**To:** Design team
**Subject:** Kick-off, six-axis robot arm for seam grinding

A maker of stainless pipe fittings wants to take people off its belt grinders. It needs a floor-standing six-axis industrial robot arm with a hollow wrist, which holds a 2 inch tee against the belt and then stacks it. The works runs its own machines and pays for every repair. We plan 500 arms a year.

**Work**
- Payload 12 kg including the tool. Reach 1,465 mm from the first axis to the wrist centre.
- Allowed load about the last three axes: 23, 20 and 9 N m.
- At least 180°/s on the three main axes and 360°/s on the wrist axes.
- A full 360° about the vertical, and one and a half turns at the flange.
- Repeatability ±0.05 mm.

**Fits to**
- Existing plinths: four M16 on a 260 mm square, two 12 mm dowels 135 mm ahead of centre and 100 mm to either side.
- The works' 88 mm force sensor (ISO 9409-1-50-4-M6) and 56 mm three-jaw air gripper. Their lines run inside the wrist, so leave at least 40 mm clear through the last axis.
- A separate cabinet: 200 V three-phase servo supply, 3 kVA, 24 V. Air at 6 bar.
- A 160 kg hoist, which must lift the arm with its tool.

**Conditions**
- Grinding dust and splashes: IP54, and IP65 at the wrist.
- The arm holds its pose when power fails, and knows its position after a three-week shutdown.
- If one of the three main axes runs into its end stop at full speed and load, only small stocked parts may need renewing.
- A motor or worn drive part is changed on site without re-teaching programs. Grease is renewed without dismantling.

We have machining, gear cutting, sheet-metal and assembly shops, and regular suppliers for castings of all kinds, forgings, mouldings, extrusions, rubber, springs, drives and bearings.

**Design reasoning**

**What 12 kg at full stretch asks**

1. **Links.** The J2 axis stands 160 mm out and 450 mm up. The upper arm is 620, the elbow offset 200, the forearm 655. Reach is 160 + 620 + √(200² + 655²) = 1,465 mm.

2. **Load cases.** 12 kg gives the allowed 20 N m about J5 when it sits 170 mm from the wrist centre. With estimated link masses, J2 then holds (18×0.28 + 20.5×0.75 + 9.7×1.09 + 4.5×1.31 + 12×1.48) × 9.81 ≈ 540 N m, and J3 about 205 N m. J1 swings about 80 kg m².

3. **Drives.** Each takes the smaller of what its motor and its gearing allow:

| Axis | Needs, N m | Rated / peak, N m | Motor rpm at full speed |
|---|---|---|---|
| J1, 2 kW | acceleration only | 490 / 1,225 | 4,020 of 5,000 |
| J2, 2 kW | 540 | 620 / 1,859 | 4,030 of 5,000 |
| J3, 1 kW | 205 | 245 / 612 | 4,440 of 5,000 |
| J4, 400 W | 23 | 65 / 194 | 5,000 of 6,000 |
| J5, 150 W | 20 | 26 / 69 | 5,730 of 6,000 |
| J6, 150 W | 9 | 12 / 18 | 3,600 of 6,000 |

J1's peak gives 1,225 / 80 ≈ 15 rad/s², so full speed in about 0.2 s before the rotor's share. J2's peak plus the arm's weight on its 160 mm offset tilts J1's bearing with about 1,960 N m. The bearing allows 1,764 N m in service and 3,528 in an emergency stop, so only such a stop may use J2's full peak.

**Keeping the middle of the axes free**

4. **J1 is hollow.** A motor on the axis would push the harness outside, with about a metre of slack to wind round the 330 mm turret. So the motor stands 99 mm off-centre, and gears of 28 and 104 teeth drive a hollow cycloidal reducer. The harness rises through a lined tube with a 42 mm bore.

5. **J2 and J3 are driven in line** through 121:1 cycloidal reducers. A parallel rod would let the J3 motor sit at the shoulder. But 3.3 kg at 620 mm costs J2 only 20 N m, and a rod would cross the arm's 260° swing.

6. **J4 is hollow.** Its motor lies beside the axis, and a 5 mm pitch belt drives a strain-wave reducer with a 50 mm bore.

7. **The wrist sits in a fork, with its motors behind it.** A 150 W motor is 120 mm long. Across the wrist it exceeds the 114 mm between the cheeks, and along J6 it closes the bore. So both motors lie in the forearm, 227 and 306 mm back, with belts in the right cheek. J5 has a strain-wave reducer there and a steady bearing in the left cheek. A one-sided forearm would carry the grinding load off-centre. J6 passes through the J5 reducer to bevel gears of 13 and 78 teeth and a spindle with a 45 mm bore.

8. **Bevel backlash is shimmed to 0.03 mm.** At the wheel's 39 mm radius that is 2.6 arcmin at the flange. The shims are ground at assembly.

**Castings that carry drives and harness**

9. **The base is cast iron; the moving castings are A356-T6.** The base's mass loads no axis. Iron links would weigh 2.7 times as much, and J2 has only 80 N m to spare. All are sand cast, the hollow ones round cores, since 500 a year don't repay pressure dies. Walls are about 8 mm in the base, 7.5 in the upper arm and 7 in the elbow.

10. **Twelve M10 screws on a 104 mm circle hold the upper arm.** At J2's peak each carries 1,859 / 0.052 / 12 ≈ 3 kN, which needs 20 kN of preload at a friction of 0.15. A 4 mm steel ring spreads the heads' pressure on the aluminium.

**Stopping a runaway arm**

11. **J1** turns past a full circle, so a fixed block would stop it short. The turret's post first tips a 25 mm square S355 dog across a slot in the base. In a crash the dog bends: 25³/4 × 400 MPa ≈ 1.6 kN m, which absorbs about 550 J in 20°. At the 62 mm from the slot's mouth to the post's steel head that is 25 kN. The loaded arm brings ½ × 80 × 3.49² ≈ 490 J and the motor's peak pushes on, so the dog bends by 490 / (1,560 − 1,225 × 62 / 160) ≈ 0.45 rad, or 26°. Leaning 40° in all, its top still stands about 8 mm above the underside of the post's head, so on paper it holds the post.

12. **J2** meets polyurethane pads 50 mm long. Squeezed by 25 mm at about 35 kN, a pad takes ½ × 35 × 25 ≈ 440 J. But the loaded arm brings about ½ × 60 kg m² × 3.49² ≈ 365 J, and its weight and the motor's peak add 2,400 × 25 / 133 ≈ 450 J. So the pads must give way to pieces that yield at an even 35 kN, which stop J2 in 365 / (4,655 − 2,400) ≈ 0.16 rad, or 22 mm.

13. **J3** meets an S355 post that bends at the root of its 20 mm spigot and spares the arm. Bored for its screw, the root bears (20³ − 9³)/6 × 400 MPa ≈ 485 N m. That is 22 kN at the steel head, 22 mm up, and brakes J3 with 22 × 88 ≈ 1,940 N m. The loaded elbow brings about ½ × 17 kg m² × 3.84² ≈ 125 J, while its weight and the motor's peak push on with up to 820 N m. So the post yields for 125 / (1,940 − 820) ≈ 0.11 rad, or 6.4°. With 3° to the buffer and 2.6° in its rubber, a crash ends 12° past the controller's limit. The forearm can touch the shoulder from 87°, so J3 folds only to 70°. This post, the dog and the pads are renewed after a crash.

**Lines, dust and service**

14. **Harness.** The motors' leads through J1 and J4 have over 600 mm of free length, so 180° twists them by at most 300° a metre. The trunk has about 540 mm through J1, or about 330° a metre. The tool's lines take the twist of J4 and J6 together, 540° over about 1.2 m. The trunk runs in a sleeve over shoulder and elbow. The sensor's lead reaches J4 in an outside conduit, the gripper's hoses from a valve on the elbow.

15. **Sealing.** Gaskets close the covers, O-rings the spigots, and lip seals run on the J1 tube, the J6 spindle and the tool flange. Grease enters and leaves J1 to J3 and the wrist by screw plugs. The wrist's inlet lies on the J5 axis under the left cover, so a sealed M25 plug in that cover opens the way to it, wide enough for the inlet's own 14 mm plug to come out.

16. **Position.** Every motor has a brake and a multi-turn encoder. Two 8.5 Ah cells, each behind its own diode, can be changed one at a time. At 0.3 mA one cell lasts 28,000 hours. A 4 mm gauge key fits notches in both links at each axis' zero, so zero is found again after a repair, to within the key's play. J2's notch lies 110 mm from its axis, so 0.02 mm of play there moves the wrist by 0.02 × 1,305 / 110 ≈ 0.24 mm. Each arm therefore comes with a short steel post, which the works anchors to the floor 1.2 m from the J1 axis, and a dial gauge. The gauge reads the tool flange's rim and the free edge of its face there before the first program and after each repair, and the changed axis' zero is corrected to the gauge's 0.01 mm. J6 moves neither, but its key alone holds the tee's branch to 0.02 × 62 / 50 ≈ 0.025 mm.

17. **Lifting.** Two M10 eyebolts, 230 kg each, screw into the elbow's rear pad.

**Making**
- Sand cast and milled: base, turret, upper arm, elbow, forearm, covers, wrist body. They need draft, cored openings and 3 mm of stock on machined faces.
- Turned: tube, liner, sleeve, quill, trunnion, pulleys, tool plates. Spindle and cross shaft are also ground.
- Hobbed, hardened and ground: J1 gears in 16MnCr5.
- Laser cut, some bent: panel, lid, guard, motor plates, load rings.
- Moulded: ABS caps and hoods, TPU buffers. J2's pads are sawn from bar.
- Cut from sheet: gaskets and foam plugs.
- Bought: motors, reducers, bevel pair, belts, motor pulleys, bearings, seals, connectors, valve, sensor, gripper.

**Assembly**
1. Fit the J1 reducer, stop post and pads to the turret. Fit the dog to the base, lower the turret on, bolt it from below and push the lined tube up.
2. Fit the J1 motor, the J2 reducer and motor, then the upper arm.
3. Build the elbow with its J3 and J4 drives and hang it on the arm.
4. Fit the forearm, J5 reducer, wrist body, quill, spindle and trunnion. Shim the bevels.
5. Fit the wrist motors and belts. Slotted plates set the tension.
6. Lay the harness, grease, close the covers, set the zeros, mount the tool.

**Check against the brief**

The changes called for before release, at J2's stops, for spare reducers and at the J4 and J5 reducers, aren't in the model yet. Nor are the floor post and its dial gauge, which stand apart from the arm.
- Payload and wrist loads: met on drive torque, with the payload's centre at most 70 mm ahead of the flange. A tee in this gripper lies 195 mm ahead, so the limit there is 20 / (9.81 × 0.295) ≈ 7 kg, less the tool's share.
- Reach: met, 1,465 mm.
- Speed: met, 200°/s at least on the main axes and 400°/s on the wrist.
- Travel: met on the axes, 360° on J1 and two turns on J6. The twist of the lines is to be tested. With J4 turned beyond about −20° or +14°, the forearm can touch the shoulder from 87° of J3, which its limit of 70° keeps out of reach.
- Repeatability: to be tested. No encoder sits on an output.
- Plinth and tool faces: met, with 18 mm holes on 260 mm, dowels at 135 and ±100 mm, and an ISO 9409-1-50-4-M6 adapter. Clear way through J6: met, 45 mm as far as the tool adapter, where the lines leave sideways by a slot 10 mm wide.
- Supply: 3 kVA, to be tested in the duty cycle. 24 V: met by brakes, valve and sensor. Air at 6 bar: the inlet bears 10, the valve's rating is to be had from its maker.
- Hoist: met on paper. The budget is 131.6 kg with the tool, but the links add up to about 142 kg. Weigh the first arm.
- IP54 and IP65: to be tested.
- Shutdown: met, 28,000 hours on one cell.
- Power failure: to be tested. J2's brake must hold 540 / 121 ≈ 4.5 N m.
- End stops: **missed on paper at J2**, whose pads must change. J1, J2 and both ends of J3 want a crash test. At J3's folded end the sum leaves 87 − 82 = 5° to the shoulder.
- Repair without re-teaching: to be tested after a change of motor, **missed on paper after a change of reducer**. The gauge reads 1,040 mm from the J2 axis, so a corrected zero is good to 0.01 × 1,305 / 1,040 ≈ 0.013 mm at the wrist, against ±0.05 mm. A new reducer's own angular error changes along its travel, and the gauge corrects it at that one point only. Cycloidal reducers commonly err by about 1 arcmin, which at J2 moves the wrist by 1,305 × 0.00029 ≈ 0.38 mm elsewhere. The force sensor can make up for that only square to the belt, so a trial with a changed J2 reducer must show which points need teaching again. Before release J1 to J3 need encoders on their outputs, or each reducer, fitted or spare, a measured error table for the controller.
- Greasing: met at J1 to J3 and the wrist. **Missed at the J4 and J5 reducers**, which have no grease ports. Before release both reducers need either a grease filling that lasts as long as they do or ports led to plugs outside, to be settled with their maker.
- Weak spots: the harness bends at about two diameters on the turret, and thin walls of forearm and upper arm may show shrink voids. Both want a trial.

design.py (build123d, millimetres) builds the pieces and their assembly, and ends with product, the parts list, where each made piece names the folder of its shop programs. Part 1 of 5:

FILE: design.py
import math
from bisect import bisect
from functools import cache
from itertools import accumulate
from typing import NamedTuple

from build123d import *

# Each link is drawn in its own frame: X forward, Y to the robot's left, Z up.

# ---- Axes
J2_OUT, J2_UP = 160, 450
ARM, OFFSET, FORE, HAND = 620, 200, 655, 100  # J2 to J3, J3 to J4, J4 to the wrist centre, wrist centre to flange
POSE = {"J1": 25, "J2": 16, "J3": 22, "J4": -23, "J5": 69, "J6": -40}  # from upper arm upright, forearm level
TRAVEL = {"J1": (-180, 180), "J2": (-90, 170), "J3": (-150, 70), "J4": (-180, 180), "J5": (-145, 160), "J6": (-360, 360)}  # from 87 of J3 the forearm can touch the shoulder; a crash ends at about 82
SPEED = {"J1": 200, "J2": 200, "J3": 220, "J4": 400, "J5": 430, "J6": 720}

# ---- Shop standards
STOCK = 3  # on the machined faces of a casting
LEAD = 0.8  # lead-in chamfer of a seat
EDGE_BREAK = 0.3  # the mill breaks the open edges of a casting's faces; not drawn
SEAL_SLOPE = 30  # of a lead-in that rubber slides over
PRESS = 0.01  # on the diameter of a bearing's seats
PLAY = 0.04  # off a spigot's diameter
PITCH = {3: 0.5, 4: 0.7, 5: 0.8, 6: 1, 8: 1.25, 10: 1.5, 12: 1.75, 25: 1.5}
CLEAR = {3: 3.4, 4: 4.5, 5: 5.5, 6: 6.6, 8: 9, 10: 11}
HEAD = {3: 5.5, 4: 7, 5: 8.5, 6: 10, 8: 13, 10: 16}  # ISO 4762
COUNTERBORE = {3: 6.5, 4: 8, 5: 10, 6: 11, 8: 15}
PORT_PITCH, PORT_THREAD = 1, 10  # for a grease plug, DIN 908 M10 x 1
GASKET, GASKET_GAP, FOAM, FOAM_GAP = 1, 0.85, 2, 1.4  # rubber and foam, as cut and as squeezed
PLUG_LAYER, PLUG_OVER = 5, 2  # two layers of foam plug the way through J1: thickness, and how much larger than their bore
CLIP_REACH, CLIP_LEGS, CLIP_BAND = 20, 1.8, 2.3  # P-clips, DIN 3016, 12 wide: bundle to screw, legs, lined band
NOTCH_W, NOTCH_DEEP = 4, 3  # at an axis' zero, one gauge key drops into a notch of each link
SHIM, SHIM_STOCK = 0.5, 0.8  # the bevel gears' shims are ground to the size measured at assembly, 0.3 to 0.7 in steps of 0.01
STOP_D, STOP_HEAD, STOP_LENGTH, STOP_SPIGOT, BUFFER_D, BUFFER_H = 26, 30, 24, (20, 30), 38, 20  # posts of J1 and J3 in polyurethane buffers
OVERRUN = 3  # degrees from the controller's limit to the stop
EYEBOLT, EYEBOLT_DEPTH, EYEBOLT_SEAT = 10, 20, 26  # for lifting eyebolts DIN 580 M10, 230 kg each, which come out once the robot stands


class Holes(NamedTuple):
    """Like holes in one face. out points away from the metal; a counterbore is (diameter, depth)."""
    spots: list
    out: Vector
    d: float
    depth: float
    kind: str = "drill"  # or "tap", "tap through", "ream", "sink", "port"
    counterbore: tuple = (0, 0)


class Seat(NamedTuple):
    """A round bore with a flat floor, sunk into a face."""
    face: Plane
    d: float
    depth: float
    lead: float = LEAD
    slope: float = 45  # of the lead-in, from the axis


def on_x(x, y=0, z=0, way=1):
    return Plane((x, y, z), (0, 1, 0), (way, 0, 0))


def on_y(y, x=0, z=0, way=1):
    return Plane((x, y, z), (1, 0, 0), (0, way, 0))


def on_z(z, x=0, y=0, way=1):
    return Plane((x, y, z), (1, 0, 0), (0, 0, way))


def up(z):
    return Pos(0, 0, z)


def polar(r, angle):
    return r * math.cos(math.radians(angle)), r * math.sin(math.radians(angle))


def ring(pcd, n, start=None):
    """Places on a bolt circle; without a start they straddle the axes."""
    return [polar(pcd / 2, (180 / n if start is None else start) + 360 * k / n) for k in range(n)]


def grid(w, h):
    return [(w / 2, h / 2), (-w / 2, h / 2), (-w / 2, -h / 2), (w / 2, -h / 2)]


def holes(face, places, *sizes, **more):
    return Holes([face.from_local_coords(tuple(p)) for p in places], face.z_dir, *sizes, **more)


def moved(face, u, v, w=0):
    return Plane(face.from_local_coords((u, v, w)), face.x_dir, face.z_dir)


def spun(face, angle):
    return Plane(face.location * Rot(0, 0, angle))


def notch(face, angle, start, end):
    """A zero notch in face, along the radius at an angle: the middle of its floor, and its length."""
    return moved(spun(face, angle), (start + end) / 2, 0, -NOTCH_DEEP), end - start


class Servo(NamedTuple):
    """A flanged AC servo motor with brake and absolute encoder."""
    name: str
    frame: int
    flange: int
    pilot: tuple  # diameter, height
    pcd: int
    screw: int
    shaft: tuple  # diameter, length
    key: tuple  # width, height over the shaft
    lengths: tuple  # stator, brake, encoder
    encoder_d: int
    torque: float
    grams: int
    end_thread: tuple = ()  # in the shaft's end: thread, depth


SERVO_130 = Servo("AC servo motor 130 frame, 2 kW 6.4 N m, 5000 rpm", 130, 12, (110, 6), 145, 8, (22, 55), (6, 2.5), (118, 52, 32), 84, 6.4, 8600, (6, 16))
SERVO_80 = Servo("AC servo motor 80 frame, 1 kW 3.2 N m, 5000 rpm", 80, 8, (70, 5), 90, 6, (19, 35), (6, 2.5), (96, 38, 26), 66, 3.2, 3300, (6, 16))
SERVO_60 = Servo("AC servo motor 60 frame, 400 W 1.27 N m, 6000 rpm", 60, 7, (50, 3), 70, 5, (14, 30), (5, 2), (72, 32, 20), 48, 1.27, 1600)
SERVO_40 = Servo("AC servo motor 40 frame, 150 W 0.48 N m, 6000 rpm", 40, 5, (30, 2.5), 46, 4, (8, 25), (3, 1.2), (70, 30, 20), 30, 0.48, 720)


class Reducer(NamedTuple):
    """A closed reducer with its own output bearing. Its flange seats on z = 0 and its output looks up."""
    name: str
    ratio: float
    flange: tuple  # diameter, from, to
    pilot: tuple  # diameter, end
    body: tuple  # diameter and end of the case on the flange's other side
    bolts: tuple  # circle, count, thread
    output: tuple  # diameter, from, to
    threads: tuple  # circle, count, thread, depth
    dowels: tuple  # the locating pin in the output: circle, count, diameter, length; half of it stands out
    shaft: tuple  # bore, diameter, from, to
    hub: tuple  # diameter and end of the input's hub
    grams: tuple  # case, output, input
    hub_threads: tuple = ()
    mouth: float = 0  # bore of the output, where it is wider than the shaft's

    @property
    def dowel_places(self):
        return ring(*self.dowels[:2], 0)


# J1's bearings take 1764 N m of tilt in service and twice that in an emergency stop; the loaded arm tilts them with about 1100
J1_REDUCER = Reducer("hollow cycloidal reducer 50C, 32.5 to 1, 490 N m", 32.5, (222, 0, 20), (182, -14), (182, 48), (203, 8, 10), (150, -12, 56), (118, 8, 10, 18), (118, 1, 8, 24), (54, 68, -14.5, 46), (84, -25), (5900, 7000, 900), (70, 6, 5, 9))
J2_REDUCER = Reducer("cycloidal reducer 80E, 121 to 1, 784 N m", 121, (222, 0, 20), (190, -42), (180, 28), (206, 16, 8), (160, -40, 34), (104, 12, 10, 18), (104, 1, 8, 24), (0, 24, -22, 22), (38, -68), (5200, 6500, 400))
J3_REDUCER = Reducer("cycloidal reducer 25N, 121 to 1, 245 N m", 121, (133, 0, 18), (113, -28), (110, 23), (123, 12, 5), (94, -26, 29), (66, 12, 8, 15), (48, 1, 6, 20), (0, 20, -124, 18), (32, -159), (1600, 2050, 400))
J4_REDUCER = Reducer("strain wave reducer, large-bore unit 32, 50 to 1, 76 N m", 50, (150, -12, 0), (124, 14), (124, -38), (138, 12, 5), (108, 0, 20), (88, 8, 6, 12), (88, 1, 5, 16), (50, 58, -38.5, 18), (72, -46), (2000, 900, 500), (62, 6, 4, 7))
J5_REDUCER = Reducer("strain wave reducer, flat hollow unit 25, 50 to 1, 27 N m", 50, (108, -7, 0), (92, 6), (88, -9), (100, 12, 3), (70, -2, 14), (46, 6, 4, 10), (46, 1, 4, 16), (27, 33, -9.5, 11), (48, -13), (480, 330, 90), (40, 6, 3, 3.5), 34)
J2_INPUT_SCREW, J3_INPUT_SCREW, INPUT_SCREW_REACH = 55, 120, 11  # draw the input gears onto their motors: lengths, and how far they enter the shaft


class Belt(NamedTuple):
    pitch: int
    teeth: int
    width: int
    small: int  # teeth on the motor's pulley
    large: int
    land: float  # inside the pitch line
    tooth: float
    back: float

    def radius(self, teeth):
        return teeth * self.pitch / (2 * math.pi)

    @property
    def centres(self):
        r1, r2, c = self.radius(self.small), self.radius(self.large), self.pitch * self.teeth / 3
        for _ in range(20):
            a = math.asin((r2 - r1) / c)
            c = (self.pitch * self.teeth - math.pi * (r1 + r2) - 2 * a * (r2 - r1)) / (2 * math.cos(a))
        return c


J4_BELT = Belt(5, 90, 15, 36, 54, 0.57, 2.06, 1.17)  # HTD 5M
J5_BELT = Belt(3, 211, 9, 40, 64, 0.38, 1.15, 0.8)  # HTD 3M
J6_BELT = Belt(3, 265, 9, 18, 90, 0.38, 1.15, 0.8)  # HTD 3M

# ---- J1 gears
J1_MODULE, J1_PINION, J1_WHEEL, BACKLASH = 1.5, 28, 104, 0.08
J1_CENTRES = J1_MODULE * (J1_PINION + J1_WHEEL) / 2
J1_SEAT, J1_MOTOR_SEAT = 232, 312
WHEEL_FACE, PINION_FACE, PINION_LENGTH = 16, 18, 40
WHEEL_PROFILE = [(27, 0.5), (27.5, 0), (42, 0), (42, -3), (42.6, -3.6), (46, -3.6), (48, 0), (79, 0), (79.5, 0.5), (79.5, 15.5), (79, 16), (72, 16), (68, 9), (27.5, 9), (27, 8.5)]
WHEEL_HOLES = holes(on_z(9), ring(*J1_REDUCER.hub_threads[:2]), CLEAR[5], 9)
WASHER_D, WASHER_T = 30, 4
PINION_PROFILE = [(11, 0.5), (11.5, 0), (22, 0), (22.5, 0.5), (22.5, PINION_FACE - 0.5), (22, PINION_FACE), (18, PINION_FACE), (18, PINION_LENGTH - 0.5), (17.5, PINION_LENGTH), (11.5, PINION_LENGTH), (11, PINION_LENGTH - 0.5)]

# ---- Seals: O-rings by bore and cord
CARRIER_O_RING, TUBE_O_RING, TRUNNION_O_RING, RETAINER_O_RING, CAP_O_RING = (95, 2.5), (49.5, 2.5), (57.5, 1.5), (86.5, 1.5), (79.5, 1.5)
J5_O_RING, J5_O_RING_Z = (89.5, 1.5), 3  # on the J5 reducer's pilot

# ---- Base
FOOT, FOOT_T, FOOT_HOLES = 300, 20, 260
BASE_TOP, BASE_D, BASE_WALL = 222, 282, 8
DECK, DECK_T = J1_SEAT - J1_REDUCER.output[2], 16
BOX_REAR, BOX_W, BOX_H = -264, 172, 156
REAR_FACE, REAR_WINDOW, PANEL, PANEL_SCREWS = on_x(BOX_REAR, 0, 82, -1), (136, 96), (164, 130), grid(150, 114)
SIDE_FACE, SIDE_WINDOW, LID, LID_SCREWS = on_y(BOX_W / 2, -206, 82), (84, 96), (108, 126), grid(96, 112)
# J1 turns past half a turn either way, so its stop post first tips a dog over to the far side of a crossed slot.
# A crash at full speed then bends the dog over the slot's mouth, by about 20 degrees at under 30 kN; a bent dog is renewed
J1_STOP_R, DOG_BAR, DOG_HEEL, DOG_PIVOT, DOG_MOUTH, DOG_PLAY, DOG_PIN = 160, 25, 25, 40, 142, 0.6, (12, 50)
DOG_TILT, DOG_PAD_W, DOG_PLATE, DOG_PLATE_T, DOG_PLATE_UP = 13.5, 124, (116, 120), 8, 40
DOG_SWING = DOG_TILT + math.degrees(DOG_PLAY / 2 / (DOG_MOUTH - DOG_PIVOT))
DOG_FLOOR, DOG_SEAT = (on_x(J1_STOP_R + way * (DOG_BAR + DOG_PLAY) / 2, 0, DOG_PIVOT) for way in (-1, 1))
DOG_SCREWS = [(u, v + DOG_PLATE_UP) for u, v in grid(90, 72)]
DOG_HOLE = holes(on_z(DOG_BAR), [(0, 0)], DOG_PIN[0] + 0.2, DOG_BAR)
DOG_PLATE_HOLES = holes(on_z(DOG_PLATE_T), DOG_SCREWS, CLEAR[8], DOG_PLATE_T, "sink", (18.2, 0))
GREASE_OUT_Y, GREASE_OUT_Z = 40, 167.5  # old grease leaves under the J1 reducer, and through the deck to a plug in the wall
TUBE_D, TUBE_BORE, TUBE_TOP, TUBE_PCD = 50, 45, 288, 68
TUBE_LENGTH, TUBE_SEAL = TUBE_TOP - DECK + DECK_T, (TUBE_D, 72, 8)
TUBE_PROFILE = [(TUBE_BORE / 2, -4), (TUBE_BORE / 2 + 2, -6), (38.5, -6), (39, -5.5), (39, 0), (24.98, 0), (24.98, TUBE_LENGTH - 2), (24.3, TUBE_LENGTH), (TUBE_BORE / 2 + 1, TUBE_LENGTH), (TUBE_BORE / 2, TUBE_LENGTH - 1)]
TUBE_HOLES = holes(on_z(-6, way=-1), ring(TUBE_PCD, 4), CLEAR[5], 6)
LINER_BORE, LINER_SEAT, LINER_FOOT, LINER_TOP = 42, TUBE_BORE / 2 + 0.04, -9, TUBE_LENGTH + 2  # pressed into the tube, it covers both of its mouths
LINER_PROFILE = [(LINER_BORE / 2, LINER_FOOT + 3), (LINER_BORE / 2 + 0.7, LINER_FOOT), (LINER_SEAT - 0.2, LINER_FOOT), (LINER_SEAT, LINER_FOOT + 1), (LINER_SEAT, TUBE_LENGTH), (24.3, TUBE_LENGTH), (24.3, LINER_TOP),
                 (LINER_BORE / 2 + 1.6, LINER_TOP), (LINER_BORE / 2 + 0.5, LINER_TOP - 1), (LINER_BORE / 2, LINER_TOP - 3)]
BASE_UNDER = on_z(DECK - DECK_T, way=-1)
TRUNK_D, BASE_EARTH_AT = 25, (-50, 0)
TRUNK_CLIP_FACE = Plane((-190, -TRUNK_D / 2 - CLIP_BAND, REAR_FACE.origin.Z), (0, 0, 1), (0, 1, 0))
BASE_BUNDLE, BUNDLE_Y = 20, -36  # the leads of J1, J2 and the force sensor, in their clip
LEAD_CLIP_FACE = Plane((-172, BUNDLE_Y - BASE_BUNDLE / 2 - CLIP_BAND, REAR_FACE.origin.Z), (0, 0, -1), (0, 1, 0))
BASE_SEATS = {
    "carrier": Seat(on_z(DECK + 4), J1_REDUCER.output[0], 4), "tube": Seat(on_z(DECK), TUBE_D, DECK_T, 0), "tube O-ring": Seat(BASE_UNDER, TUBE_D + 4, 3.4, 0.4),
    "sump": Seat(on_z(DECK), 90, 2, 0)}
BASE_HOLES = {
    "anchor": holes(on_z(FOOT_T), grid(FOOT_HOLES, FOOT_HOLES), 18, FOOT_T + 0.5, counterbore=(32, 2)),
    "dowel": holes(on_z(0, way=-1), [(FOOT_HOLES / 2 + 5, 100), (FOOT_HOLES / 2 + 5, -100)], 12, FOOT_T + 2, "ream"),
    "carrier": holes(BASE_UNDER, ring(*J1_REDUCER.threads[:2]), CLEAR[10], DECK_T),
    "carrier dowel": holes(BASE_UNDER, J1_REDUCER.dowel_places, J1_REDUCER.dowels[2], DECK_T, "ream"),
    "sump": holes(on_z(DECK - 2), [(0, GREASE_OUT_Y)], 8 - PITCH[8], 9),
    "grease": holes(on_y(139, 0, GREASE_OUT_Z), [(0, 0)], 10, 139 - GREASE_OUT_Y, "port", (16, 3)),
    "dog plate": holes(DOG_SEAT, DOG_SCREWS, 8, 15, "tap"), "dog pin": holes(DOG_FLOOR, [(0, 0)], DOG_PIN[0], 16, "ream"),
    "tube": holes(BASE_UNDER, ring(TUBE_PCD, 4), 5, 9, "tap"),
    "earth": holes(BASE_UNDER, [BASE_EARTH_AT], 4, 6, "tap"),
    "trunk clip": holes(TRUNK_CLIP_FACE, [(CLIP_REACH, 0)], 5, 8, "tap"), "lead clip": holes(LEAD_CLIP_FACE, [(CLIP_REACH, 0)], 5, 8, "tap"),
    "panel": holes(REAR_FACE, PANEL_SCREWS, 5, 10, "tap"),
    "lid": holes(SIDE_FACE, LID_SCREWS, 4, 8, "tap")}
BASE_DRAINS = [holes(Plane((x, y, DECK + 2.2), z_dir=(x, y, 0)), [(0, 0)], 6, 18) for x, y in ring(BASE_D - 6, 4)]  # from the cup round the reducer to the outside
BASE_NOTCH = notch(on_z(BASE_TOP), 90, 122, 142)
PANEL_T = LID_T = 4
CONNECTOR_CUT, CONNECTOR_SCREWS = (113, 36), grid(130, 32)  # heavy-duty connector, size 24 B
EARTH_AT, AIR_AT, AIR_THREAD = (-45, -36), (-45, 35), 14
BOARD, BOARD_AT, BOARD_SCREWS, STANDOFF = (76, 36), (0, 27), [(-34, 0), (34, 0)], 5
CELL_PLUG_Y, ENCODER_PLUG_Y = 2, 12
CELL_D, CELL_L, CELL_AT = 26, 50, [(-14.5, -20), (14.5, -20)]  # size C
CELL_UP, CLIP_T = 17, 0.6

# ---- Turret
SKIRT = BASE_TOP + 4
DISC = [(0, SKIRT - 5), (135, SKIRT - 5), (144, SKIRT - STOCK), (165, 252, 16), (165, 280, 12), (122, 293, 90), (60, 299), (0, 302)]
DISC_POCKET = [(0, 195), (137, 195), (137, SKIRT + 2), (156, 254, 8), (156, 273, 5), (126, 282, 30), (100, 282, 7), (100, 266, 5), (113, 259, 4), (113, J1_SEAT - STOCK), (0, J1_SEAT - STOCK)]
TUBE_PLUG_D, TUBE_PLUG_Z = 58, TUBE_TOP + 3  # its seat is cored
GEAR_ROOM = [(0, 200), (88, 200), (88, 249), (84, 253), (84, 283, 6), (49, 283, 4), (45, 276), (33, 276), (33, 284), (27, 284), (27, TUBE_PLUG_Z), (TUBE_PLUG_D / 2, TUBE_PLUG_Z), (TUBE_PLUG_D / 2, 330), (0, 330)]
PINION_ROOM = [(0, 250), (27, 250), (27, 296), (52, 300), (52, 345), (0, 345)]
CLAMP_RIB, CLAMP_RIB_FOOT = 30, 275  # feeds the pad of the harness clamp in the mould
SKIRT_RIB, SKIRT_RIB_FOOT, SKIRT_RIB_Y = 10, 238, (-62, -21, 21, 62)  # carry the pedestal down to the J1 flange
J2_SEAT, J2_MOTOR_SEAT = -72, 12
DRUM = [(112, J2_SEAT - STOCK), (119, -44), (123, 0), (119, 24), (110, 38), (97, 45)]  # radius, Y
DRUM_ROOM = [(0, -110), (92, -110), (92, -48), (103, -42), (110, -32), (112, 0), (109, 17), (103, 23), (98, 19), (97, 6), (91, 0), (52, 0), (52, 15), (84, 15), (88, 19), (88, 80), (0, 80)]
PEDESTAL = [(266, 24, 158, -78, 82, 3), (296, 30, 170, -70, 70, 3.5), (335, 38, 200, -66, 56, 4), (385, 42, 244, -64, 42, 4), (430, 46, 268, -62, 32, 4)]  # Z, X from and to, Y from and to, fullness
PEDESTAL_FACE, PEDESTAL_WINDOW = on_y(25, 110, 334), (92, 62)
MOTOR_BOSS = [(249, -170, -30, -70, 70, 6), (280, -170, -30, -70, 70, 6), (J1_MOTOR_SEAT + STOCK, -167, -32, -68, 68, 7)]
# A crash of J3 bends its post at the rounded root of the spigot, which spares the castings; a bent post is renewed
J3_STOP_R, J3_STOP_ANGLE, J3_LUG, STOP_ROOT = 88, -72, 34, 1.5
J3_STOP_PAD = (30, 44)  # on the upper arm: length ahead of the post, and width
STOP_PROFILE = [(4.5, -STOP_SPIGOT[1]), ((STOP_SPIGOT[0] - PLAY) / 2 - 0.5, -STOP_SPIGOT[1]), ((STOP_SPIGOT[0] - PLAY) / 2, 0.5 - STOP_SPIGOT[1]), ((STOP_SPIGOT[0] - PLAY) / 2, 0, STOP_ROOT), (STOP_D / 2, 0), (STOP_D / 2, BUFFER_H),
                (STOP_HEAD / 2, BUFFER_H), (STOP_HEAD / 2, STOP_LENGTH - 1), (STOP_HEAD / 2 - 1, STOP_LENGTH), (7.5, STOP_LENGTH), (7.5, STOP_LENGTH - 9), (4.5, STOP_LENGTH - 9)]
BUFFER_PROFILE = [(STOP_D / 2, 0), (BUFFER_D / 2, 0), (BUFFER_D / 2 - 0.2, BUFFER_H), (STOP_D / 2 - 0.2, BUFFER_H)]
J1_STOP_FACE, J1_STOP_PAD, J1_STOP_ROOT, J1_POST_DEPTH = on_z(SKIRT, -J1_STOP_R, 0, -1), (44, 60), 285, 36
J1_POST_PROFILE = [(4.5, -J1_POST_DEPTH), (STOP_D / 2 - 0.8, -J1_POST_DEPTH), ((STOP_D - PLAY) / 2, 0.8 - J1_POST_DEPTH), ((STOP_D - PLAY) / 2, BUFFER_H), *STOP_PROFILE[6:]]
J2_FACE = on_y(J2_SEAT, J2_OUT, J2_UP, -1)
# At either end of J2 a lug of the arm meets a pad of 95 Shore A polyurethane; a crash at full speed squeezes it to half its length, at about 35 kN
J2_STOP_R, J2_PAD, J2_PAD_FOOT, J2_PAD_BACK, J2_PAD_SWING = 133, (35, 28, 50), 12, 53, 11  # a pad's seat is parallel to the arm, so far off its middle, when the arm has swung so far past the first touch
J2_PAD_LEDGES = [moved(spun(J2_FACE, 90 - end - way * (OVERRUN + J2_PAD_SWING)), J2_STOP_R, -way * J2_PAD_BACK, 0.5) for end, way in zip(TRAVEL["J2"], (-1, 1))]
J2_PAD_SEATS = [Plane(ledge.offset(J2_PAD[1] / 2).origin, ledge.x_dir, ledge.y_dir * way) for ledge, way in zip(J2_PAD_LEDGES, (-1, 1))]
J2_PAD_HOLE = holes(on_z(J2_PAD[2]), [(0, 0)], CLEAR[6], J2_PAD[2], counterbore=(COUNTERBORE[6], J2_PAD[2] - J2_PAD_FOOT))
J2_BUTTRESS, J2_BUTTRESS_H = [(-88, -71), (-143, -85), (-128, -114), (-122, -170), (-60, -170), (-55, -99)], 100  # carries both pads: X, Z about J2
J2_MOTOR_FACE = on_y(J2_MOTOR_SEAT, J2_OUT, J2_UP)
J1_MOTOR_FACE = on_z(J1_MOTOR_SEAT, -J1_CENTRES)
J1_FACE = on_z(J1_SEAT, way=-1)
CLAMP_FACE, CLAMP_SCREWS = on_z(293, 0, -156), [(-26, 0), (26, 0)]
CONDUIT_D, CONDUIT_CLIP_FACE = 25, spun(on_z(296, -40, -98), -30)
CLAMP_FOOT, CLAMP_UP = (66, 20, 8), 20
POWER_D, ENCODER_D, SENSOR_LEAD_D, WRIST_LEAD_D, HOSE_D = 9, 6, 5, 5, 4
TUBE_LEADS = {"J1 power": (POWER_D, -5.8, 13), "J1 encoder": (ENCODER_D, -14.2, 7), "J2 power": (POWER_D, 5.8, 13), "J2 encoder": (ENCODER_D, 14.2, 7), "sensor": (SENSOR_LEAD_D, -16.7, -1)}  # diameter, X, Y
TRUNK_Y = -6.5  # in the tube
TRUNK_SLOT = (TRUNK_D + 6, TRUNK_Y - 3)  # the trunk leaves the tube aslant: length, Y
TURRET_BUNDLE, MOTOR_CLIP_FACE = 18, on_z(294, -22, 112)  # the leads of J1 and J2 in their clip
DISC_EYES, DRUM_EYE = [(-76, 104), (-76, -104)], (J2_OUT, -8)  # three eyebolts lift base and turret
EYE_BOSS_FOOT, EYE_RIB = 259, (34, 22)  # under the disc a rib ties each eyebolt's boss to the gear room's wall, and feeds it in the mould
TURRET_SEATS = {
    "J1 reducer": Seat(J1_FACE, J1_REDUCER.pilot[0], 16), "tube seal": Seat(on_z(276, way=-1), TUBE_SEAL[1], 11, slope=SEAL_SLOPE),
    "J1 motor": Seat(J1_MOTOR_FACE, SERVO_130.pilot[0], 8),
    "J2 reducer": Seat(J2_FACE, J2_REDUCER.pilot[0], 30), "J2 motor": Seat(J2_MOTOR_FACE, SERVO_130.pilot[0], 13),
    "J2 motor flange": Seat(J2_MOTOR_FACE.offset(STOCK + 1), 170, STOCK + 1, 0),
    "J1 stop": Seat(J1_STOP_FACE, STOP_D, J1_POST_DEPTH)}
TURRET_HOLES = {
    "J1 reducer": holes(J1_FACE, ring(*J1_REDUCER.bolts[:2]), 10, 22, "tap"),
    "J1 motor": holes(J1_MOTOR_FACE, ring(SERVO_130.pcd, 4), 8, 16, "tap"),
    "J2 reducer": holes(J2_FACE, ring(*J2_REDUCER.bolts[:2]), 8, 18, "tap"),
    "J2 motor": holes(J2_MOTOR_FACE, ring(SERVO_130.pcd, 4), 8, 16, "tap"),
    "J1 stop": holes(J1_STOP_FACE.offset(-J1_POST_DEPTH), [(0, 0)], 8, 16, "tap"),
    "clamp": holes(CLAMP_FACE, CLAMP_SCREWS, 5, 10, "tap"),
    "conduit clip": holes(CONDUIT_CLIP_FACE, [(CLIP_REACH, 0)], 5, 7.5, "tap"),
    "motor clip": holes(MOTOR_CLIP_FACE, [(CLIP_REACH, 0)], 5, 7.5, "tap"),
    "rear pad": holes(J2_PAD_SEATS[0], [(0, 0)], 6, 15, "tap"), "front pad": holes(J2_PAD_SEATS[1], [(0, 0)], 6, 15, "tap"),
    "disc eyes": holes(on_z(295), DISC_EYES, EYEBOLT, EYEBOLT_DEPTH + 8, "tap", (EYEBOLT_SEAT, 8)), "drum eye": holes(on_z(J2_UP + 123), [DRUM_EYE], EYEBOLT, EYEBOLT_DEPTH + 3, "tap", (EYEBOLT_SEAT, 3)),
    "J1 grease": holes(on_z(298), [(0, 66)], 10, 19, "port", (16, 2)),
    "J2 grease": holes(on_y(44, J2_OUT, J2_UP), [polar(103, a) for a in (-115, 25)], 10, 26, "port", (16, 10))}
TURRET_NOTCHES = {"J1": notch(on_z(SKIRT, way=-1), -90, 132, 154), "J2": notch(J2_FACE, 0, 104, 119)}

# ---- Upper arm
J2_OUTPUT, J3_SEAT = J2_SEAT - J2_REDUCER.output[2], -66
J3_OUTPUT = J3_SEAT - J3_REDUCER.output[2]
LOW_FACE, TOP_FACE = on_y(J2_OUTPUT + 4), on_y(J3_OUTPUT + 3, 0, ARM)
LOW_FLOOR, TOP_FLOOR = on_y(J2_OUTPUT - 18, way=-1), on_y(J3_OUTPUT - 15, 0, ARM, -1)
LOW_HUB = [(111, J2_OUTPUT + 4 + STOCK), (114, -122), (108, -148), (94, -169), (76, -182)]  # radius, Y
LOW_ROOM = [(0, -127), (70, -127), (82, -117), (100, -117), (105, -124), (100, -145), (88, -163), (76, -172), (66, -174), (66, -230), (0, -230)]
TOP_HUB = [(68, J3_OUTPUT + 3 + STOCK), (70, -110), (66, -132), (58, -146), (50, -152)]
TOP_ROOM = [(0, -113), (44, -113), (50, -105), (59, -105), (62, -112), (58, -131), (50, -142), (42, -145), (42, -200), (0, -200)]
LOW_RECESS = [(0, -70), (77, -70), (77, J2_OUTPUT + STOCK), (38, J2_OUTPUT + STOCK), (34, -116), (0, -116)]
TOP_RECESS = [(0, -66), (16, -66), (16, J3_OUTPUT), (14.5, -103), (0, -103)]
BEAM = [(10, -158, -108, -100, 100, 3.5), (60, -178, -108, -93, 93, 4), (110, -191, -116, -78, 78, 4.5), (170, -204, -127, -66, 66, 5), (260, -212, -135, -60, 60, 5),
        (360, -211, -135, -57, 57, 5), (450, -201, -128, -56, 56, 5), (520, -185, -115, -57, 57, 5), (575, -162, -101, -60, 60, 4.5), (615, -144, -97, -60, 60, 4)]  # Z, Y from and to, X from and to, fullness
ARM_WALL = 7.5
HOOD, HOOD_H, HOOD_WALL, HOOD_SCREWS, SLEEVE_D = (76, 70), 38, 3, grid(58, 50), 30
HOOD_SHUT_OFF = 4  # degrees at which the mould's core shuts on the cavity, ahead of the mouth
HOOD_FACES = [Plane((0, -190, 162), (1, 0, 0), (0, -1, 0)), Plane((0, -163, 535), (-1, 0, 0), (0, -1, 0))]
HOOD_WINDOW, HOOD_FRAME = (38, 58), 18  # the frame round a window carries the wall's shear past it
HOOD_PLATE_T, HOOD_BEND, TONGUE_ANGLE, TONGUE, TONGUE_R, TONGUE_CLAMP = 3, 44, 30, 34, 7, 22  # steel plate under a hood; its tongue carries the sleeve's clamp
TONGUE_FACE = moved(Plane(Pos(0, -HOOD_BEND, 2 * HOOD_PLATE_T) * Rot(-TONGUE_ANGLE, 0, 0)), 0, -TONGUE_CLAMP, -HOOD_PLATE_T)
TONGUE_HOLES = holes(TONGUE_FACE, CLAMP_SCREWS, 5, HOOD_PLATE_T, "tap through")
ARM_CLIP_FACE, ARM_CLIP_PAD = Plane((-60, -150, 450), (0, -1, 0), (-1, 0, 0)), (46, 20)  # for the tool conduit
J2_LOAD_RING, J3_LOAD_RING, LOAD_RING_T = (84, 124), (51, 81), 4  # steel under the heads of the output screws
ARM_EARTH_AT = (0, 10)
ARM_LUG = [(50, -74, -126), (120, -104, -128)]  # the J2 stop lug and its foot: width, Y from and to
ARM_LUG_RIB = -138  # Y of the rib behind it, which spans the beam
J3_STOP_FACE = on_y(TOP_FACE.origin.Y, polar(J3_STOP_R, J3_STOP_ANGLE)[0], ARM + polar(J3_STOP_R, J3_STOP_ANGLE)[1])
ARM_SEATS = {
    "J2 output": Seat(LOW_FACE, J2_REDUCER.output[0], 4), "J3 output": Seat(TOP_FACE, J3_REDUCER.output[0], 3),
    "J2 screws": Seat(LOW_FLOOR.offset(STOCK + 1), J2_LOAD_RING[1] + 2, STOCK + 1, 0), "J3 screws": Seat(TOP_FLOOR.offset(STOCK + 1), J3_LOAD_RING[1] + 1, STOCK + 1, 0),
    "J3 stop": Seat(J3_STOP_FACE, STOP_SPIGOT[0], STOP_SPIGOT[1] + 1, STOP_ROOT)}
ARM_HOLES = {
    "J2 output": holes(LOW_FLOOR, ring(*J2_REDUCER.threads[:2]), CLEAR[10], 18),
    "J3 output": holes(TOP_FLOOR, ring(*J3_REDUCER.threads[:2]), CLEAR[8], 15),
    "J2 dowel": holes(LOW_FLOOR, J2_REDUCER.dowel_places, J2_REDUCER.dowels[2], 18, "ream"), "J3 dowel": holes(TOP_FLOOR, J3_REDUCER.dowel_places, J3_REDUCER.dowels[2], 15, "ream"),
    "drain": holes(on_z(-114, 0, -124, -1), [(0, 0)], 6, 12), "conduit clip": holes(ARM_CLIP_FACE, [(CLIP_REACH, 0)], 5, 7.5, "tap"),
    "tooling": holes(LOW_FLOOR.offset(STOCK), [(-26, 0), (26, 0), (-9, ARM), (9, ARM)], 8, 26),
    "low hood": holes(HOOD_FACES[0], HOOD_SCREWS, 4, 12, "tap"), "top hood": holes(HOOD_FACES[1], HOOD_SCREWS, 4, 12, "tap"),
    "earth": holes(LOW_FLOOR, [ARM_EARTH_AT], 4, 8, "tap through"),
    "J3 stop": holes(J3_STOP_FACE.offset(-STOP_SPIGOT[1] - 1), [(0, 0)], 8, 16, "tap")}
ARM_NOTCHES = notch(LOW_FACE, 0, 102, 117), notch(TOP_FACE, 180, 58, 74)

# ---- Elbow housing
J3_MOTOR_SEAT, J3_DRUM_END = 100, 160
J3_DRUM = [(67, J3_SEAT - STOCK), (70, -30), (71, 0), (70, 30), (68, 70), (64, 120), (60, J3_DRUM_END + STOCK)]  # radius, Y
J3_ROOM = [(0, -100), (53.5, -100), (53.5, -44), (61, -36), (62, 0), (60, 60), (58, 77), (53, 82), (32, 82), (32, 103), (51, 103), (54, 106), (54, 200), (0, 200)]
ELBOW_REAR, J4_SEAT, NOSE = 104, 170, 262
BARREL = [(90, ELBOW_REAR - STOCK), (92, 140), (92, 200), (88, 238), (81, NOSE + STOCK)]  # radius, X
BARREL_ROOM = [(0, 60), (80, 60), (80, 163), (76, J4_SEAT - STOCK), (59, J4_SEAT - STOCK), (59, 188), (63, 188), (63, 300), (0, 300)]
NOSE_ROOM = [(0, 190), (78, 190), (84, 196), (81, 234), (76, 250), (70, 254), (0, 254)]
NECK = [(-30, -48, 48, -58, 58, 3), (20, -56, 84, -61, 61, 4), (70, -14, 101, -62, 62, 4.5), (110, 24, 104, -62, 62, 4.5), (160, 70, 140, -62, 62, 4.5), (225, 112, 190, -56, 56, 4)]  # X, Z from and to, Y from and to, fullness
ELBOW_WALL = 7
SIDE_END, J4_MOTOR_RISE, J4_MOTOR_SEAT = -154, 15, 124
J4_MOTOR_AT = (-math.sqrt(J4_BELT.centres ** 2 - J4_MOTOR_RISE ** 2), OFFSET + J4_MOTOR_RISE)  # Y, Z
SHIELD = [(134, 277), (250, 272), (259, 214), (246, 154), (146, 152), (107, 180), (106, 246)]  # X, Z
SIDE_BOX = [(0, [(70, 292), (256, 284), (262, 214), (250, 136), (70, 136)]), (SIDE_END - STOCK, [(70, 279), (250, 273), (259, 214), (246, 153), (70, 151)])]
SIDE_CAP_H, CAP_WALL, CAP_FOOT = 16, 2.5, 9
CAP_FACE = on_y(SIDE_END, way=-1)
CAP_SCREWS, CAP_WINDOW = [(143, 264), (240, 260), (237, 167), (150, 165)], (190, 214, 100, 76)
CASE_H, CASE_RIM, BELT_COVER_H, COVER_WALL = 112, 9, 42, 4
CASE_SCREWS = [polar(85, a) for a in (-120, -60, 0, 60, 118)] + [(-125, J4_MOTOR_RISE + 51.5), (-149.5, J4_MOTOR_RISE), (-125, J4_MOTOR_RISE - 51.5)]  # Y, Z about J4
ENTRY_HOSES = [polar(17, 30 + way * 11) for way in (1, -1)]  # Y, Z about J4: the air hoses enter beside the tool's conduit
# The harness' sleeve runs over the J3 drum to a clamp at its far end, where the trunk parts into its leads
ELBOW_CLAMP_FACE = on_z(74, 28, 128)
OUTER_LEADS = {"J3 power": (7, -7, -7.5), "J3 encoder": (ENCODER_D, -11, -1.5), "air": (6, -8.5, 5), "valve": (4, -5, 10)}  # diameter, and X and Z in the sleeve's end
INLET_LEADS = [*((WRIST_LEAD_D, u, v) for u, v in ((-6.5, 6), (-1, 2), (-6.5, -2), (-1, -6))), (6, 6, 4), (5, 5.5, -3.5)]  # those of J5, J6 and J4: diameter and place in the inlet's face
J4_PLATE, J4_PLATE_T, J4_PLATE_SLOTS, SLOT_TRAVEL = (62, 88, 5), 5, grid(44, 75)[1:], 4  # no screw where the belt runs
PAD_TOP, PAD_X, PAD = 308, (122, 178), (24, 104)
BRACKET, BRACKET_T, VALVE_Y = (56, 172), 6, 104
PAD_SCREWS, BRACKET_AT = [(0, -36), (0, 36)], on_z(PAD_TOP, PAD_X[1] + 10, 36)
PAD_EYES = [(0, -24), (0, 24)]  # the whole robot hangs plumb from two eyebolts in the rear pad, with J2 at -19 and J3 at 19
BRACKET_HOLES, VALVE_SCREWS = [(PAD_X[1] - BRACKET_AT.origin.X, y - BRACKET_AT.origin.Y) for _, y in PAD_SCREWS], [(x, VALVE_Y - BRACKET_AT.origin.Y) for x in (-16, 16)]
J3_FACE, J3_MOTOR_FACE = on_y(J3_SEAT, way=-1), on_y(J3_MOTOR_SEAT)
J3_LUG_R, J3_LUG_TIP, J3_LUG_H = J3_STOP_R - 9, J3_LUG - 6, 22  # a lug's middle, the width that its draft leaves, and its height over the reducer's face
J3_LUG_ANGLES = [J3_STOP_ANGLE + end + way * (OVERRUN + math.degrees(math.asin((BUFFER_D + J3_LUG_TIP) / 2 / J3_STOP_R))) for end, way in zip(TRAVEL["J3"], (-1, 1))]
J4_FACE, CASE_FACE = on_x(J4_SEAT, 0, OFFSET, -1), on_x(ELBOW_REAR, 0, OFFSET, -1)
J4_MOTOR_FACE = on_x(J4_MOTOR_SEAT, *J4_MOTOR_AT, -1)
INLET_FACE = on_y(64, 120, 72)
# A bent guard parts the wrist's leads from the J4 belt and carries their connector. It is drawn flat side down, X to the front, Y to the left
GUARD_T, GUARD_DROP, GUARD_LENGTH, GUARD_W, GUARD_DISC, GUARD_EAR = 2, 53, 42, 88, (36, 94), (12, 18)
GUARD_SCREWS, SOCKET_SCREWS = [(y, -41) for y in (-38, 38)], [(-20, y) for y in (-21, 21)]  # Y, Z about J4; X, Y on the guard
WRIST_SOCKET, WRIST_PLUG = (12, 34, 14), (12, 32, 12)
GUARD_X, GRIP_T, COUPLING_D = J4_SEAT + J4_REDUCER.body[1] - GUARD_LENGTH, 12, 10  # a grommet in the guard grips all that passes through J4
GRIP_LEADS, GRIP_HOSES = [polar(12, -90 + 32 * k) for k in (-1.5, -0.5, 0.5, 1.5)], [polar(14, 30 + way * 12) for way in (1, -1)]  # Y, Z about J4
ELBOW_SEATS = {
    "J3 reducer": Seat(J3_FACE, J3_REDUCER.pilot[0], 26), "J3 motor": Seat(J3_MOTOR_FACE, SERVO_80.pilot[0], 19),
    "J3 motor flange": Seat(J3_MOTOR_FACE.offset(2 * STOCK), 106, 2 * STOCK, 0),
    "J4 flange": Seat(J4_FACE.offset(8), 157, 8, 0), "J4 reducer": Seat(J4_FACE, J4_REDUCER.pilot[0], 19),
    "inlet": Seat(INLET_FACE, 26, 14, 0)}
ELBOW_HOLES = {
    "J3 reducer": holes(J3_FACE, ring(*J3_REDUCER.bolts[:2]), 5, 13, "tap"),
    "J3 motor": holes(J3_MOTOR_FACE, ring(SERVO_80.pcd, 4), 6, 11.5, "tap"),
    "J4 reducer": holes(J4_FACE, ring(*J4_REDUCER.bolts[:2]), 5, 13, "tap"),
    "J4 plate": holes(J4_MOTOR_FACE, J4_PLATE_SLOTS, 5, 9, "tap"),
    "belt cover": holes(CASE_FACE, [(y, -z) for y, z in CASE_SCREWS], 4, 10, "tap"),
    "side cap": holes(CAP_FACE, CAP_SCREWS, 4, 9, "tap through"),
    "eyes": holes(on_z(PAD_TOP, PAD_X[0]), PAD_EYES, EYEBOLT, EYEBOLT_DEPTH, "tap"),
    "front pad": holes(on_z(PAD_TOP, PAD_X[1]), PAD_SCREWS, 6, 12, "tap"),
    "J3 grease": holes(on_x(-70, way=-1), [(-18, 0), (40, 0)], 10, 14, "port", (16, 2)),
    "clamp": holes(ELBOW_CLAMP_FACE, CLAMP_SCREWS, 5, 10, "tap"),
    "side plug": holes(on_z(281), [(176, -100)], 10, 14, "port", (16, 2))}
ELBOW_NOTCHES = {"J3": notch(J3_FACE, 180, 60, 73), "J4": notch(on_x(NOSE, 0, OFFSET), 0, 71, 87)}
GUARD_THREADS = holes(on_z(J4_REDUCER.body[1], way=-1), [(y, -z) for y, z in GUARD_SCREWS], 4, 8)  # in the back of the J4 reducer
J4_PULLEY_FACE, J4_PULLEY_LENGTH = 18, 29
J4_INPUT_END = J4_SEAT + J4_REDUCER.hub[1]

# ---- Forearm
J4_OUTPUT = J4_SEAT + J4_REDUCER.output[2]
ROOT_T, TUNNEL_R, TUNNEL_TOP, GAP, CROTCH = 14, 51, 47, 57, 463
ROOT_NECK = [(0, J4_OUTPUT - 3 - STOCK), (59, J4_OUTPUT - 3 - STOCK), (59, NOSE + 8), (0, NOSE + 8)]
COLLAR = [(NOSE + 1, -79, 79, -79, 79, 2), (285, -74, 88, -80, 80, 2.2), (312, -50, 100, -82, 79, 2.8), (340, -8, 105, -82, 77, 3.6), (365, 18, 104, -78, 73, 4)]  # X, Z from and to, Y from and to, fullness
SPINE = [(338, 60, 47), (400, 60, 50), (470, 52, 51), (550, 31, 56), (610, 12, 63), (FORE, 0, 67)]  # X, Z, half height
RIGHT_SEAT, LEFT_SEAT, RIGHT_CROWN, LEFT_CROWN = -88, 80, 17, 13
SEAT_INSET, RIM, TRAY_FLOOR = 2.5, 6.5, 63
J5_SEAT, J5_MOTOR_SEAT, J6_MOTOR_SEAT, MOTOR_Z = -64, -63, -75, 73
J5_MOTOR_X, J6_MOTOR_X = (FORE - math.sqrt(b.centres ** 2 - MOTOR_Z ** 2) for b in (J5_BELT, J6_BELT))
WRIST_PLATE, WRIST_PLATE_T, WRIST_PLATE_SLOTS = (70, 40, 14), 5, grid(56, 18)
J5_BELT_Y, J6_BELT_Y = -82, -94.5
GLAND_THREAD, GLAND_H, GLAND_LEADS = 25, 24, ring(9, 4)  # the wrist motors' leads enter their bay through a gland in the tunnel's roof, EN 62444 M25 x 1.5
GLAND_FACE = on_z(TUNNEL_TOP - 2, round((J5_MOTOR_X + J6_MOTOR_X) / 2), 0, -1)
COVER_SCREWS = [(302, 43), (372, 18), (449.5, 11), (551, -23), (500, 91.5), (388, 102), (570.5, 76.5)] + [(FORE + x, z) for x, z in (polar(60, a) for a in (55, -20, -95))]  # X, Z
WRIST_CAP_D, WRIST_CAP_H, WRIST_CAP_SCREWS, COVER_HOLE = 104, 5, ring(94, 3, -15), 80
ROOT_FACE, J5_FACE = on_x(J4_OUTPUT - 3, way=-1), on_y(J5_SEAT, FORE, 0, -1)
J5_MOTOR_FACE, J6_MOTOR_FACE = on_y(J5_MOTOR_SEAT, J5_MOTOR_X, MOTOR_Z, -1), on_y(J6_MOTOR_SEAT, J6_MOTOR_X, MOTOR_Z, -1)
STEADY, STEADY_Y, STEADY_BOSS = (80, 100, 10), 60, 108  # thin section ball bearing in the left cheek
CIRCLIP, CIRCLIP_GROOVE = (2.5, 7.4, 8.6), (76.5, 2.65)  # DIN 471 80 x 2.5: thickness, width and lugs; diameter and width
SLEEVE_PCD, SLEEVE_END, SLEEVE_BORE = 69, GUARD_X + GUARD_T + 1, 42
FOREARM_SEATS = {
    "J4 output": Seat(ROOT_FACE, J4_REDUCER.output[0], 3), "sleeve flange": Seat(ROOT_FACE.offset(-3), 77, 4, 0), "bore": Seat(ROOT_FACE.offset(-7), 62, ROOT_T, 0),
    "J5 flange": Seat(J5_FACE.offset(STOCK + 1), 110, STOCK + 1, 0), "J5 reducer": Seat(J5_FACE, J5_REDUCER.pilot[0], 8),
    "steady": Seat(on_y(STEADY_Y + STEADY[2], FORE), STEADY[1] - PRESS, STEADY_Y + STEADY[2] - GAP)}

FOREARM_HOLES = {
    "J4 output": holes(ROOT_FACE.offset(-3), ring(*J4_REDUCER.threads[:2]), CLEAR[6], ROOT_T + 1),
    "J4 dowel": holes(ROOT_FACE.offset(-3), J4_REDUCER.dowel_places, J4_REDUCER.dowels[2], ROOT_T + 1, "ream"),
    "sleeve": holes(ROOT_FACE.offset(-7), ring(SLEEVE_PCD, 4, 0), 3, 11, "tap through"),
    "gland": holes(GLAND_FACE.offset(STOCK), [(0, 0)], GLAND_THREAD, 11, "tap through", (36, STOCK)),
    "J5 reducer": holes(J5_FACE, ring(*J5_REDUCER.bolts[:2]), 3, 8, "tap through"),
    "J5 plate": holes(J5_MOTOR_FACE, WRIST_PLATE_SLOTS, 4, 8, "tap"), "J6 plate": holes(J6_MOTOR_FACE, WRIST_PLATE_SLOTS, 4, 8, "tap"),
    "right cover": holes(on_y(RIGHT_SEAT, way=-1), COVER_SCREWS, 4, 10, "tap"),
    "left cover": holes(on_y(LEFT_SEAT), [(x, -z) for x, z in COVER_SCREWS], 4, 10, "tap")}
FOREARM_NOTCHES = {"J4": notch(on_y(79.5), 0, NOSE - 1, NOSE + 15), "J5": notch(on_x(FORE + 66), 0, GAP - 4, GAP + 15)}
SLEEVE_LENGTH = J4_OUTPUT - SLEEVE_END
SLEEVE_PROFILE = [(SLEEVE_BORE / 2, 2), (23, 4), (38, 4), (38.3, 3.7), (38.3, 0), (23.5, 0), (23.5, 0.5 - SLEEVE_LENGTH), (23, -SLEEVE_LENGTH), (22.2, -SLEEVE_LENGTH), (SLEEVE_BORE / 2, 1.2 - SLEEVE_LENGTH)]
SLEEVE_HOLES = holes(on_z(0, way=-1), ring(SLEEVE_PCD, 4, 0), CLEAR[3], 4, "sink", (6.9, 0))

# ---- Wrist
WRIST_REAR, WRIST_FRONT, WRIST_SIDE, WRIST_BOSS = -46, 72, 53, 44
WRIST_BARREL = [(37, WRIST_REAR - STOCK), (44, -30), (48.5, 0), (52, 36), (53.2, 60), (53.5, WRIST_FRONT + STOCK)]  # radius, X
WRIST_ROOM = [(0, -80), (27, -80), (27, -35), (36, -27), (42, -2), (43, 48), (38, 56), (38, 105), (0, 105)]
J5_OUTPUT = J5_SEAT + J5_REDUCER.output[2]
J6_BEARING, J6_BEARING_X = (70, 86, 8), 67  # slim crossed roller bearing
REAR_SEAL, FRONT_SEAL = (50, 62, 7), (75, 85, 7)
BEVEL_MODULE, BEVEL_PINION, BEVEL_WHEEL, BEVEL_FACE, BEVEL_SHIFT, BEVEL_LASH = 1, 13, 78, 10, 0.4, 0.03  # a lapped pair; the spindle's shim is measured once the quill is tight on its own
QUILL_FLOOR, QUILL_D, QUILL_STEM, QUILL_END = -45, 33, 26, -88
PINION_BEARING, PINION_BEARING_Z, QUILL_BEARING, QUILL_BEARING_Z = (12, 28, 8), 41, (10, 22, 6), 82  # 6001 and 61900, with extra clearance for their pressed rings
RETAINER_PCD, TRUNNION_PCD, SPINDLE_PCD, TOOL_PCD, J6_BORE = 96, 67, 59, 80, 45
WRIST_SEATS = {
    "bearing": Seat(on_x(WRIST_FRONT), J6_BEARING[1], WRIST_FRONT - J6_BEARING_X, 0.5), "shoulder": Seat(on_x(J6_BEARING_X), 82, 15, 0),
    "rear seal": Seat(on_x(WRIST_REAR, way=-1), REAR_SEAL[1], REAR_SEAL[2]),
    "J5 output": Seat(on_y(-WRIST_SIDE, way=-1), J5_REDUCER.output[0], WRIST_SIDE + J5_OUTPUT), "quill": Seat(on_y(J5_OUTPUT, way=-1), QUILL_D, 9, 0),
    "trunnion": Seat(on_y(WRIST_SIDE), 74, 5), "port": Seat(on_y(WRIST_SIDE - 5), 60, 24, 0.6, SEAL_SLOPE), "quill floor": Seat(on_y(QUILL_FLOOR + 21), 59.5, 21, 0)}
WRIST_HOLES = {
    "retainer": holes(on_x(WRIST_FRONT), ring(RETAINER_PCD, 8), 3, 9, "tap"),
    "J5 output": holes(on_y(J5_OUTPUT, way=-1), ring(*J5_REDUCER.threads[:2]), CLEAR[4], 6),
    "trunnion": holes(on_y(WRIST_SIDE - 5), ring(TRUNNION_PCD, 4), 3, 7, "tap"),
    "grease": holes(on_z(-53, 38, 0, -1), [(0, 0)], 10, 13, "port", (16, 3))}
J5_DOWEL_FLOOR, J5_DOWEL_SLOT = on_y(QUILL_FLOOR, *J5_REDUCER.dowel_places[0], -1), (6, J5_REDUCER.dowels[2])  # the spigot centres the body; in its radial slot the dowel only clocks it
WRIST_NOTCH = notch(on_y(53.5), 0, 56, 69)
# Turned pieces of the wrist: radius, and height along their axis from the wrist centre
NEAR_SEAT, FAR_SEAT = ((b[1] - PRESS) / 2 for b in (PINION_BEARING, QUILL_BEARING))
NEAR_JOURNAL, FAR_JOURNAL, STEADY_SEAT = ((b[0] + PRESS) / 2 for b in (PINION_BEARING, QUILL_BEARING, STEADY))
QUILL_FLANGE, QUILL_SPIGOT, QUILL_FOOT, NEAR_SHOULDER = 58, (QUILL_D - PLAY / 2) / 2, -QUILL_FLOOR - SHIM, PINION_BEARING_Z + PINION_BEARING[2]
QUILL_PROFILE = [(NEAR_SEAT, PINION_BEARING_Z + 0.3), (NEAR_SEAT + 0.3, PINION_BEARING_Z), (16.5, PINION_BEARING_Z), (17.5, 42), (QUILL_FLANGE / 2 - 0.5, 42), (QUILL_FLANGE / 2, 42.5), (QUILL_FLANGE / 2, QUILL_FOOT),
                 (QUILL_SPIGOT, QUILL_FOOT), (QUILL_SPIGOT, 51.5), (16, 52), (QUILL_STEM / 2, 52), (QUILL_STEM / 2, -QUILL_END - 0.5), (QUILL_STEM / 2 - 0.5, -QUILL_END),
                 (FAR_SEAT + 0.3, -QUILL_END), (FAR_SEAT, -QUILL_END - 0.3), (FAR_SEAT, QUILL_BEARING_Z), (9.5, QUILL_BEARING_Z), (9.5, NEAR_SHOULDER + 1), (12, NEAR_SHOULDER + 1), (12, NEAR_SHOULDER), (NEAR_SEAT, NEAR_SHOULDER)]
QUILL_HOLES = holes(on_z(42, way=-1), ring(*J5_REDUCER.threads[:2]), CLEAR[4], 3)
QUILL_DOWEL_HOLE = holes(on_z(42, way=-1), J5_REDUCER.dowel_places, CLEAR[4], 3)
# The nut draws pulley, inner ring and shim against the shaft's shoulder; that shim sets the bearings' preload, so the nut's force passes no ball
SHANK_D, SHANK_START, SHANK_END, CROSS_BODY, PULLEY_SEAT, FAR_SHOULDER, CROSS_END = 8, 39.5, 58, 5.95, 4.5, QUILL_BEARING_Z - SHIM, 107.4
CROSS_SHAFT_PROFILE = [(0, SHANK_END + 3), (SHANK_D / 2, SHANK_END + 3), (SHANK_D / 2, SHANK_START), (7.5, SHANK_START), (7.5, PINION_BEARING_Z), (NEAR_JOURNAL, PINION_BEARING_Z), (NEAR_JOURNAL, NEAR_SHOULDER), (CROSS_BODY, NEAR_SHOULDER + 0.5),
                       (CROSS_BODY, FAR_SHOULDER), (FAR_JOURNAL, FAR_SHOULDER), (FAR_JOURNAL, 87.3), (FAR_JOURNAL - 0.3, 87.6), (PULLEY_SEAT - 0.01, 87.6), (PULLEY_SEAT - 0.01, 96.2), (PULLEY_SEAT - 0.3, 96.5),
                       (2.3, 96.5), (2.3, 98), (3, 98), (3, CROSS_END - 0.6), (2.4, CROSS_END), (0, CROSS_END)]
CROSS_PIN, CROSS_KEY, CROSS_WASHER, NUT_WASHER, BEARING_SHIM = (2.5, 53), (3, 8, 92.2), 97, (6.4, 17, 3), (10.06, 16, SHIM)  # diameter and place; width, length and place
# The trunnion floats on its spigot until its bearing has found the cheek's bore. Its screws lie inside the bearing, beside two threads that jack it out
TRUNNION_SPIGOT, TRUNNION_PORT, TRUNNION_FLOOR, TRUNNION_END, CIRCLIP_Y = 29.85, 56, 58, 78, STEADY_Y + STEADY[2] + CIRCLIP_GROOVE[1]
TRUNNION_GROOVE = [(TRUNNION_SPIGOT, 45.2), (28.8, 45.2), (28.8, 47.2), (TRUNNION_SPIGOT, 47.2)]
STEADY_GROOVE = [(STEADY_SEAT, STEADY_Y + STEADY[2]), (CIRCLIP_GROOVE[0] / 2, STEADY_Y + STEADY[2]), (CIRCLIP_GROOVE[0] / 2, CIRCLIP_Y), (STEADY_SEAT, CIRCLIP_Y)]
TRUNNION_PROFILE = [(5, 44), (TRUNNION_SPIGOT - 0.5, 44), (TRUNNION_SPIGOT, 44.5), *TRUNNION_GROOVE, (TRUNNION_SPIGOT, 48), (36.8, 48), (36.8, 54), (42, 54), (42, STEADY_Y), (STEADY_SEAT, STEADY_Y), *STEADY_GROOVE,
                    (STEADY_SEAT, TRUNNION_END - 0.8), (39.2, TRUNNION_END), (36.6, TRUNNION_END), (36.6, TRUNNION_FLOOR), (26, TRUNNION_FLOOR), (26, TRUNNION_PORT), (5, TRUNNION_PORT)]
TRUNNION_HOLES = holes(on_z(TRUNNION_FLOOR), ring(TRUNNION_PCD, 4), CLEAR[3], 10)
TRUNNION_JACKS = holes(on_z(TRUNNION_FLOOR), ring(TRUNNION_PCD, 2, 0), 4, 10, "tap through")
WHEEL_BORE, FLANGE_SOCKET, TOOL_SOCKET, SPINDLE_END = 54, 25, 24, 74.5
WHEEL_SEAT, SPINDLE_SHOULDER, WHEEL_SHIM = WHEEL_BORE / 2 + PRESS, J6_BEARING_X - SHIM, (J6_BEARING[0] + 0.2, 76)  # the wheel is pressed on
SPINDLE_PROFILE = [(J6_BORE / 2, -46), (23.5, -47), (24.3, -47), (24.98, -45), (24.98, 10), (26.5, 10), (WHEEL_SEAT, 10.5), (WHEEL_SEAT, 34), (30, 34), (30, 50), (37.5, 54), (37.5, SPINDLE_SHOULDER), (34.99, SPINDLE_SHOULDER),
                   (34.99, SPINDLE_END - 0.5), (34.5, SPINDLE_END), (25.5, SPINDLE_END), (FLANGE_SOCKET, SPINDLE_END - 0.5), (FLANGE_SOCKET, 70), (J6_BORE / 2, 70)]
SPINDLE_DOWEL = (4, 12)
SPINDLE_HOLES = holes(on_z(SPINDLE_END), ring(SPINDLE_PCD, 8), 4, 12, "tap")
SPINDLE_DOWEL_HOLE = holes(on_z(SPINDLE_END), ring(SPINDLE_PCD, 1, 0), SPINDLE_DOWEL[0], 7, "ream")
SPINDLE_KEY = (6, 16, 24)  # width, length, place
RETAINER_PROFILE = [(43, 73.2), (44.9, 73.2), (44.9, 72.3), (45.1, 72.1), (53, 72.1), (53.5, 72.6), (53.5, 83.5), (52, 85), (43, 85), (42.5, 84.5), (42.5, 78), (40.5, 78), (40.5, 75), (43, 75)]
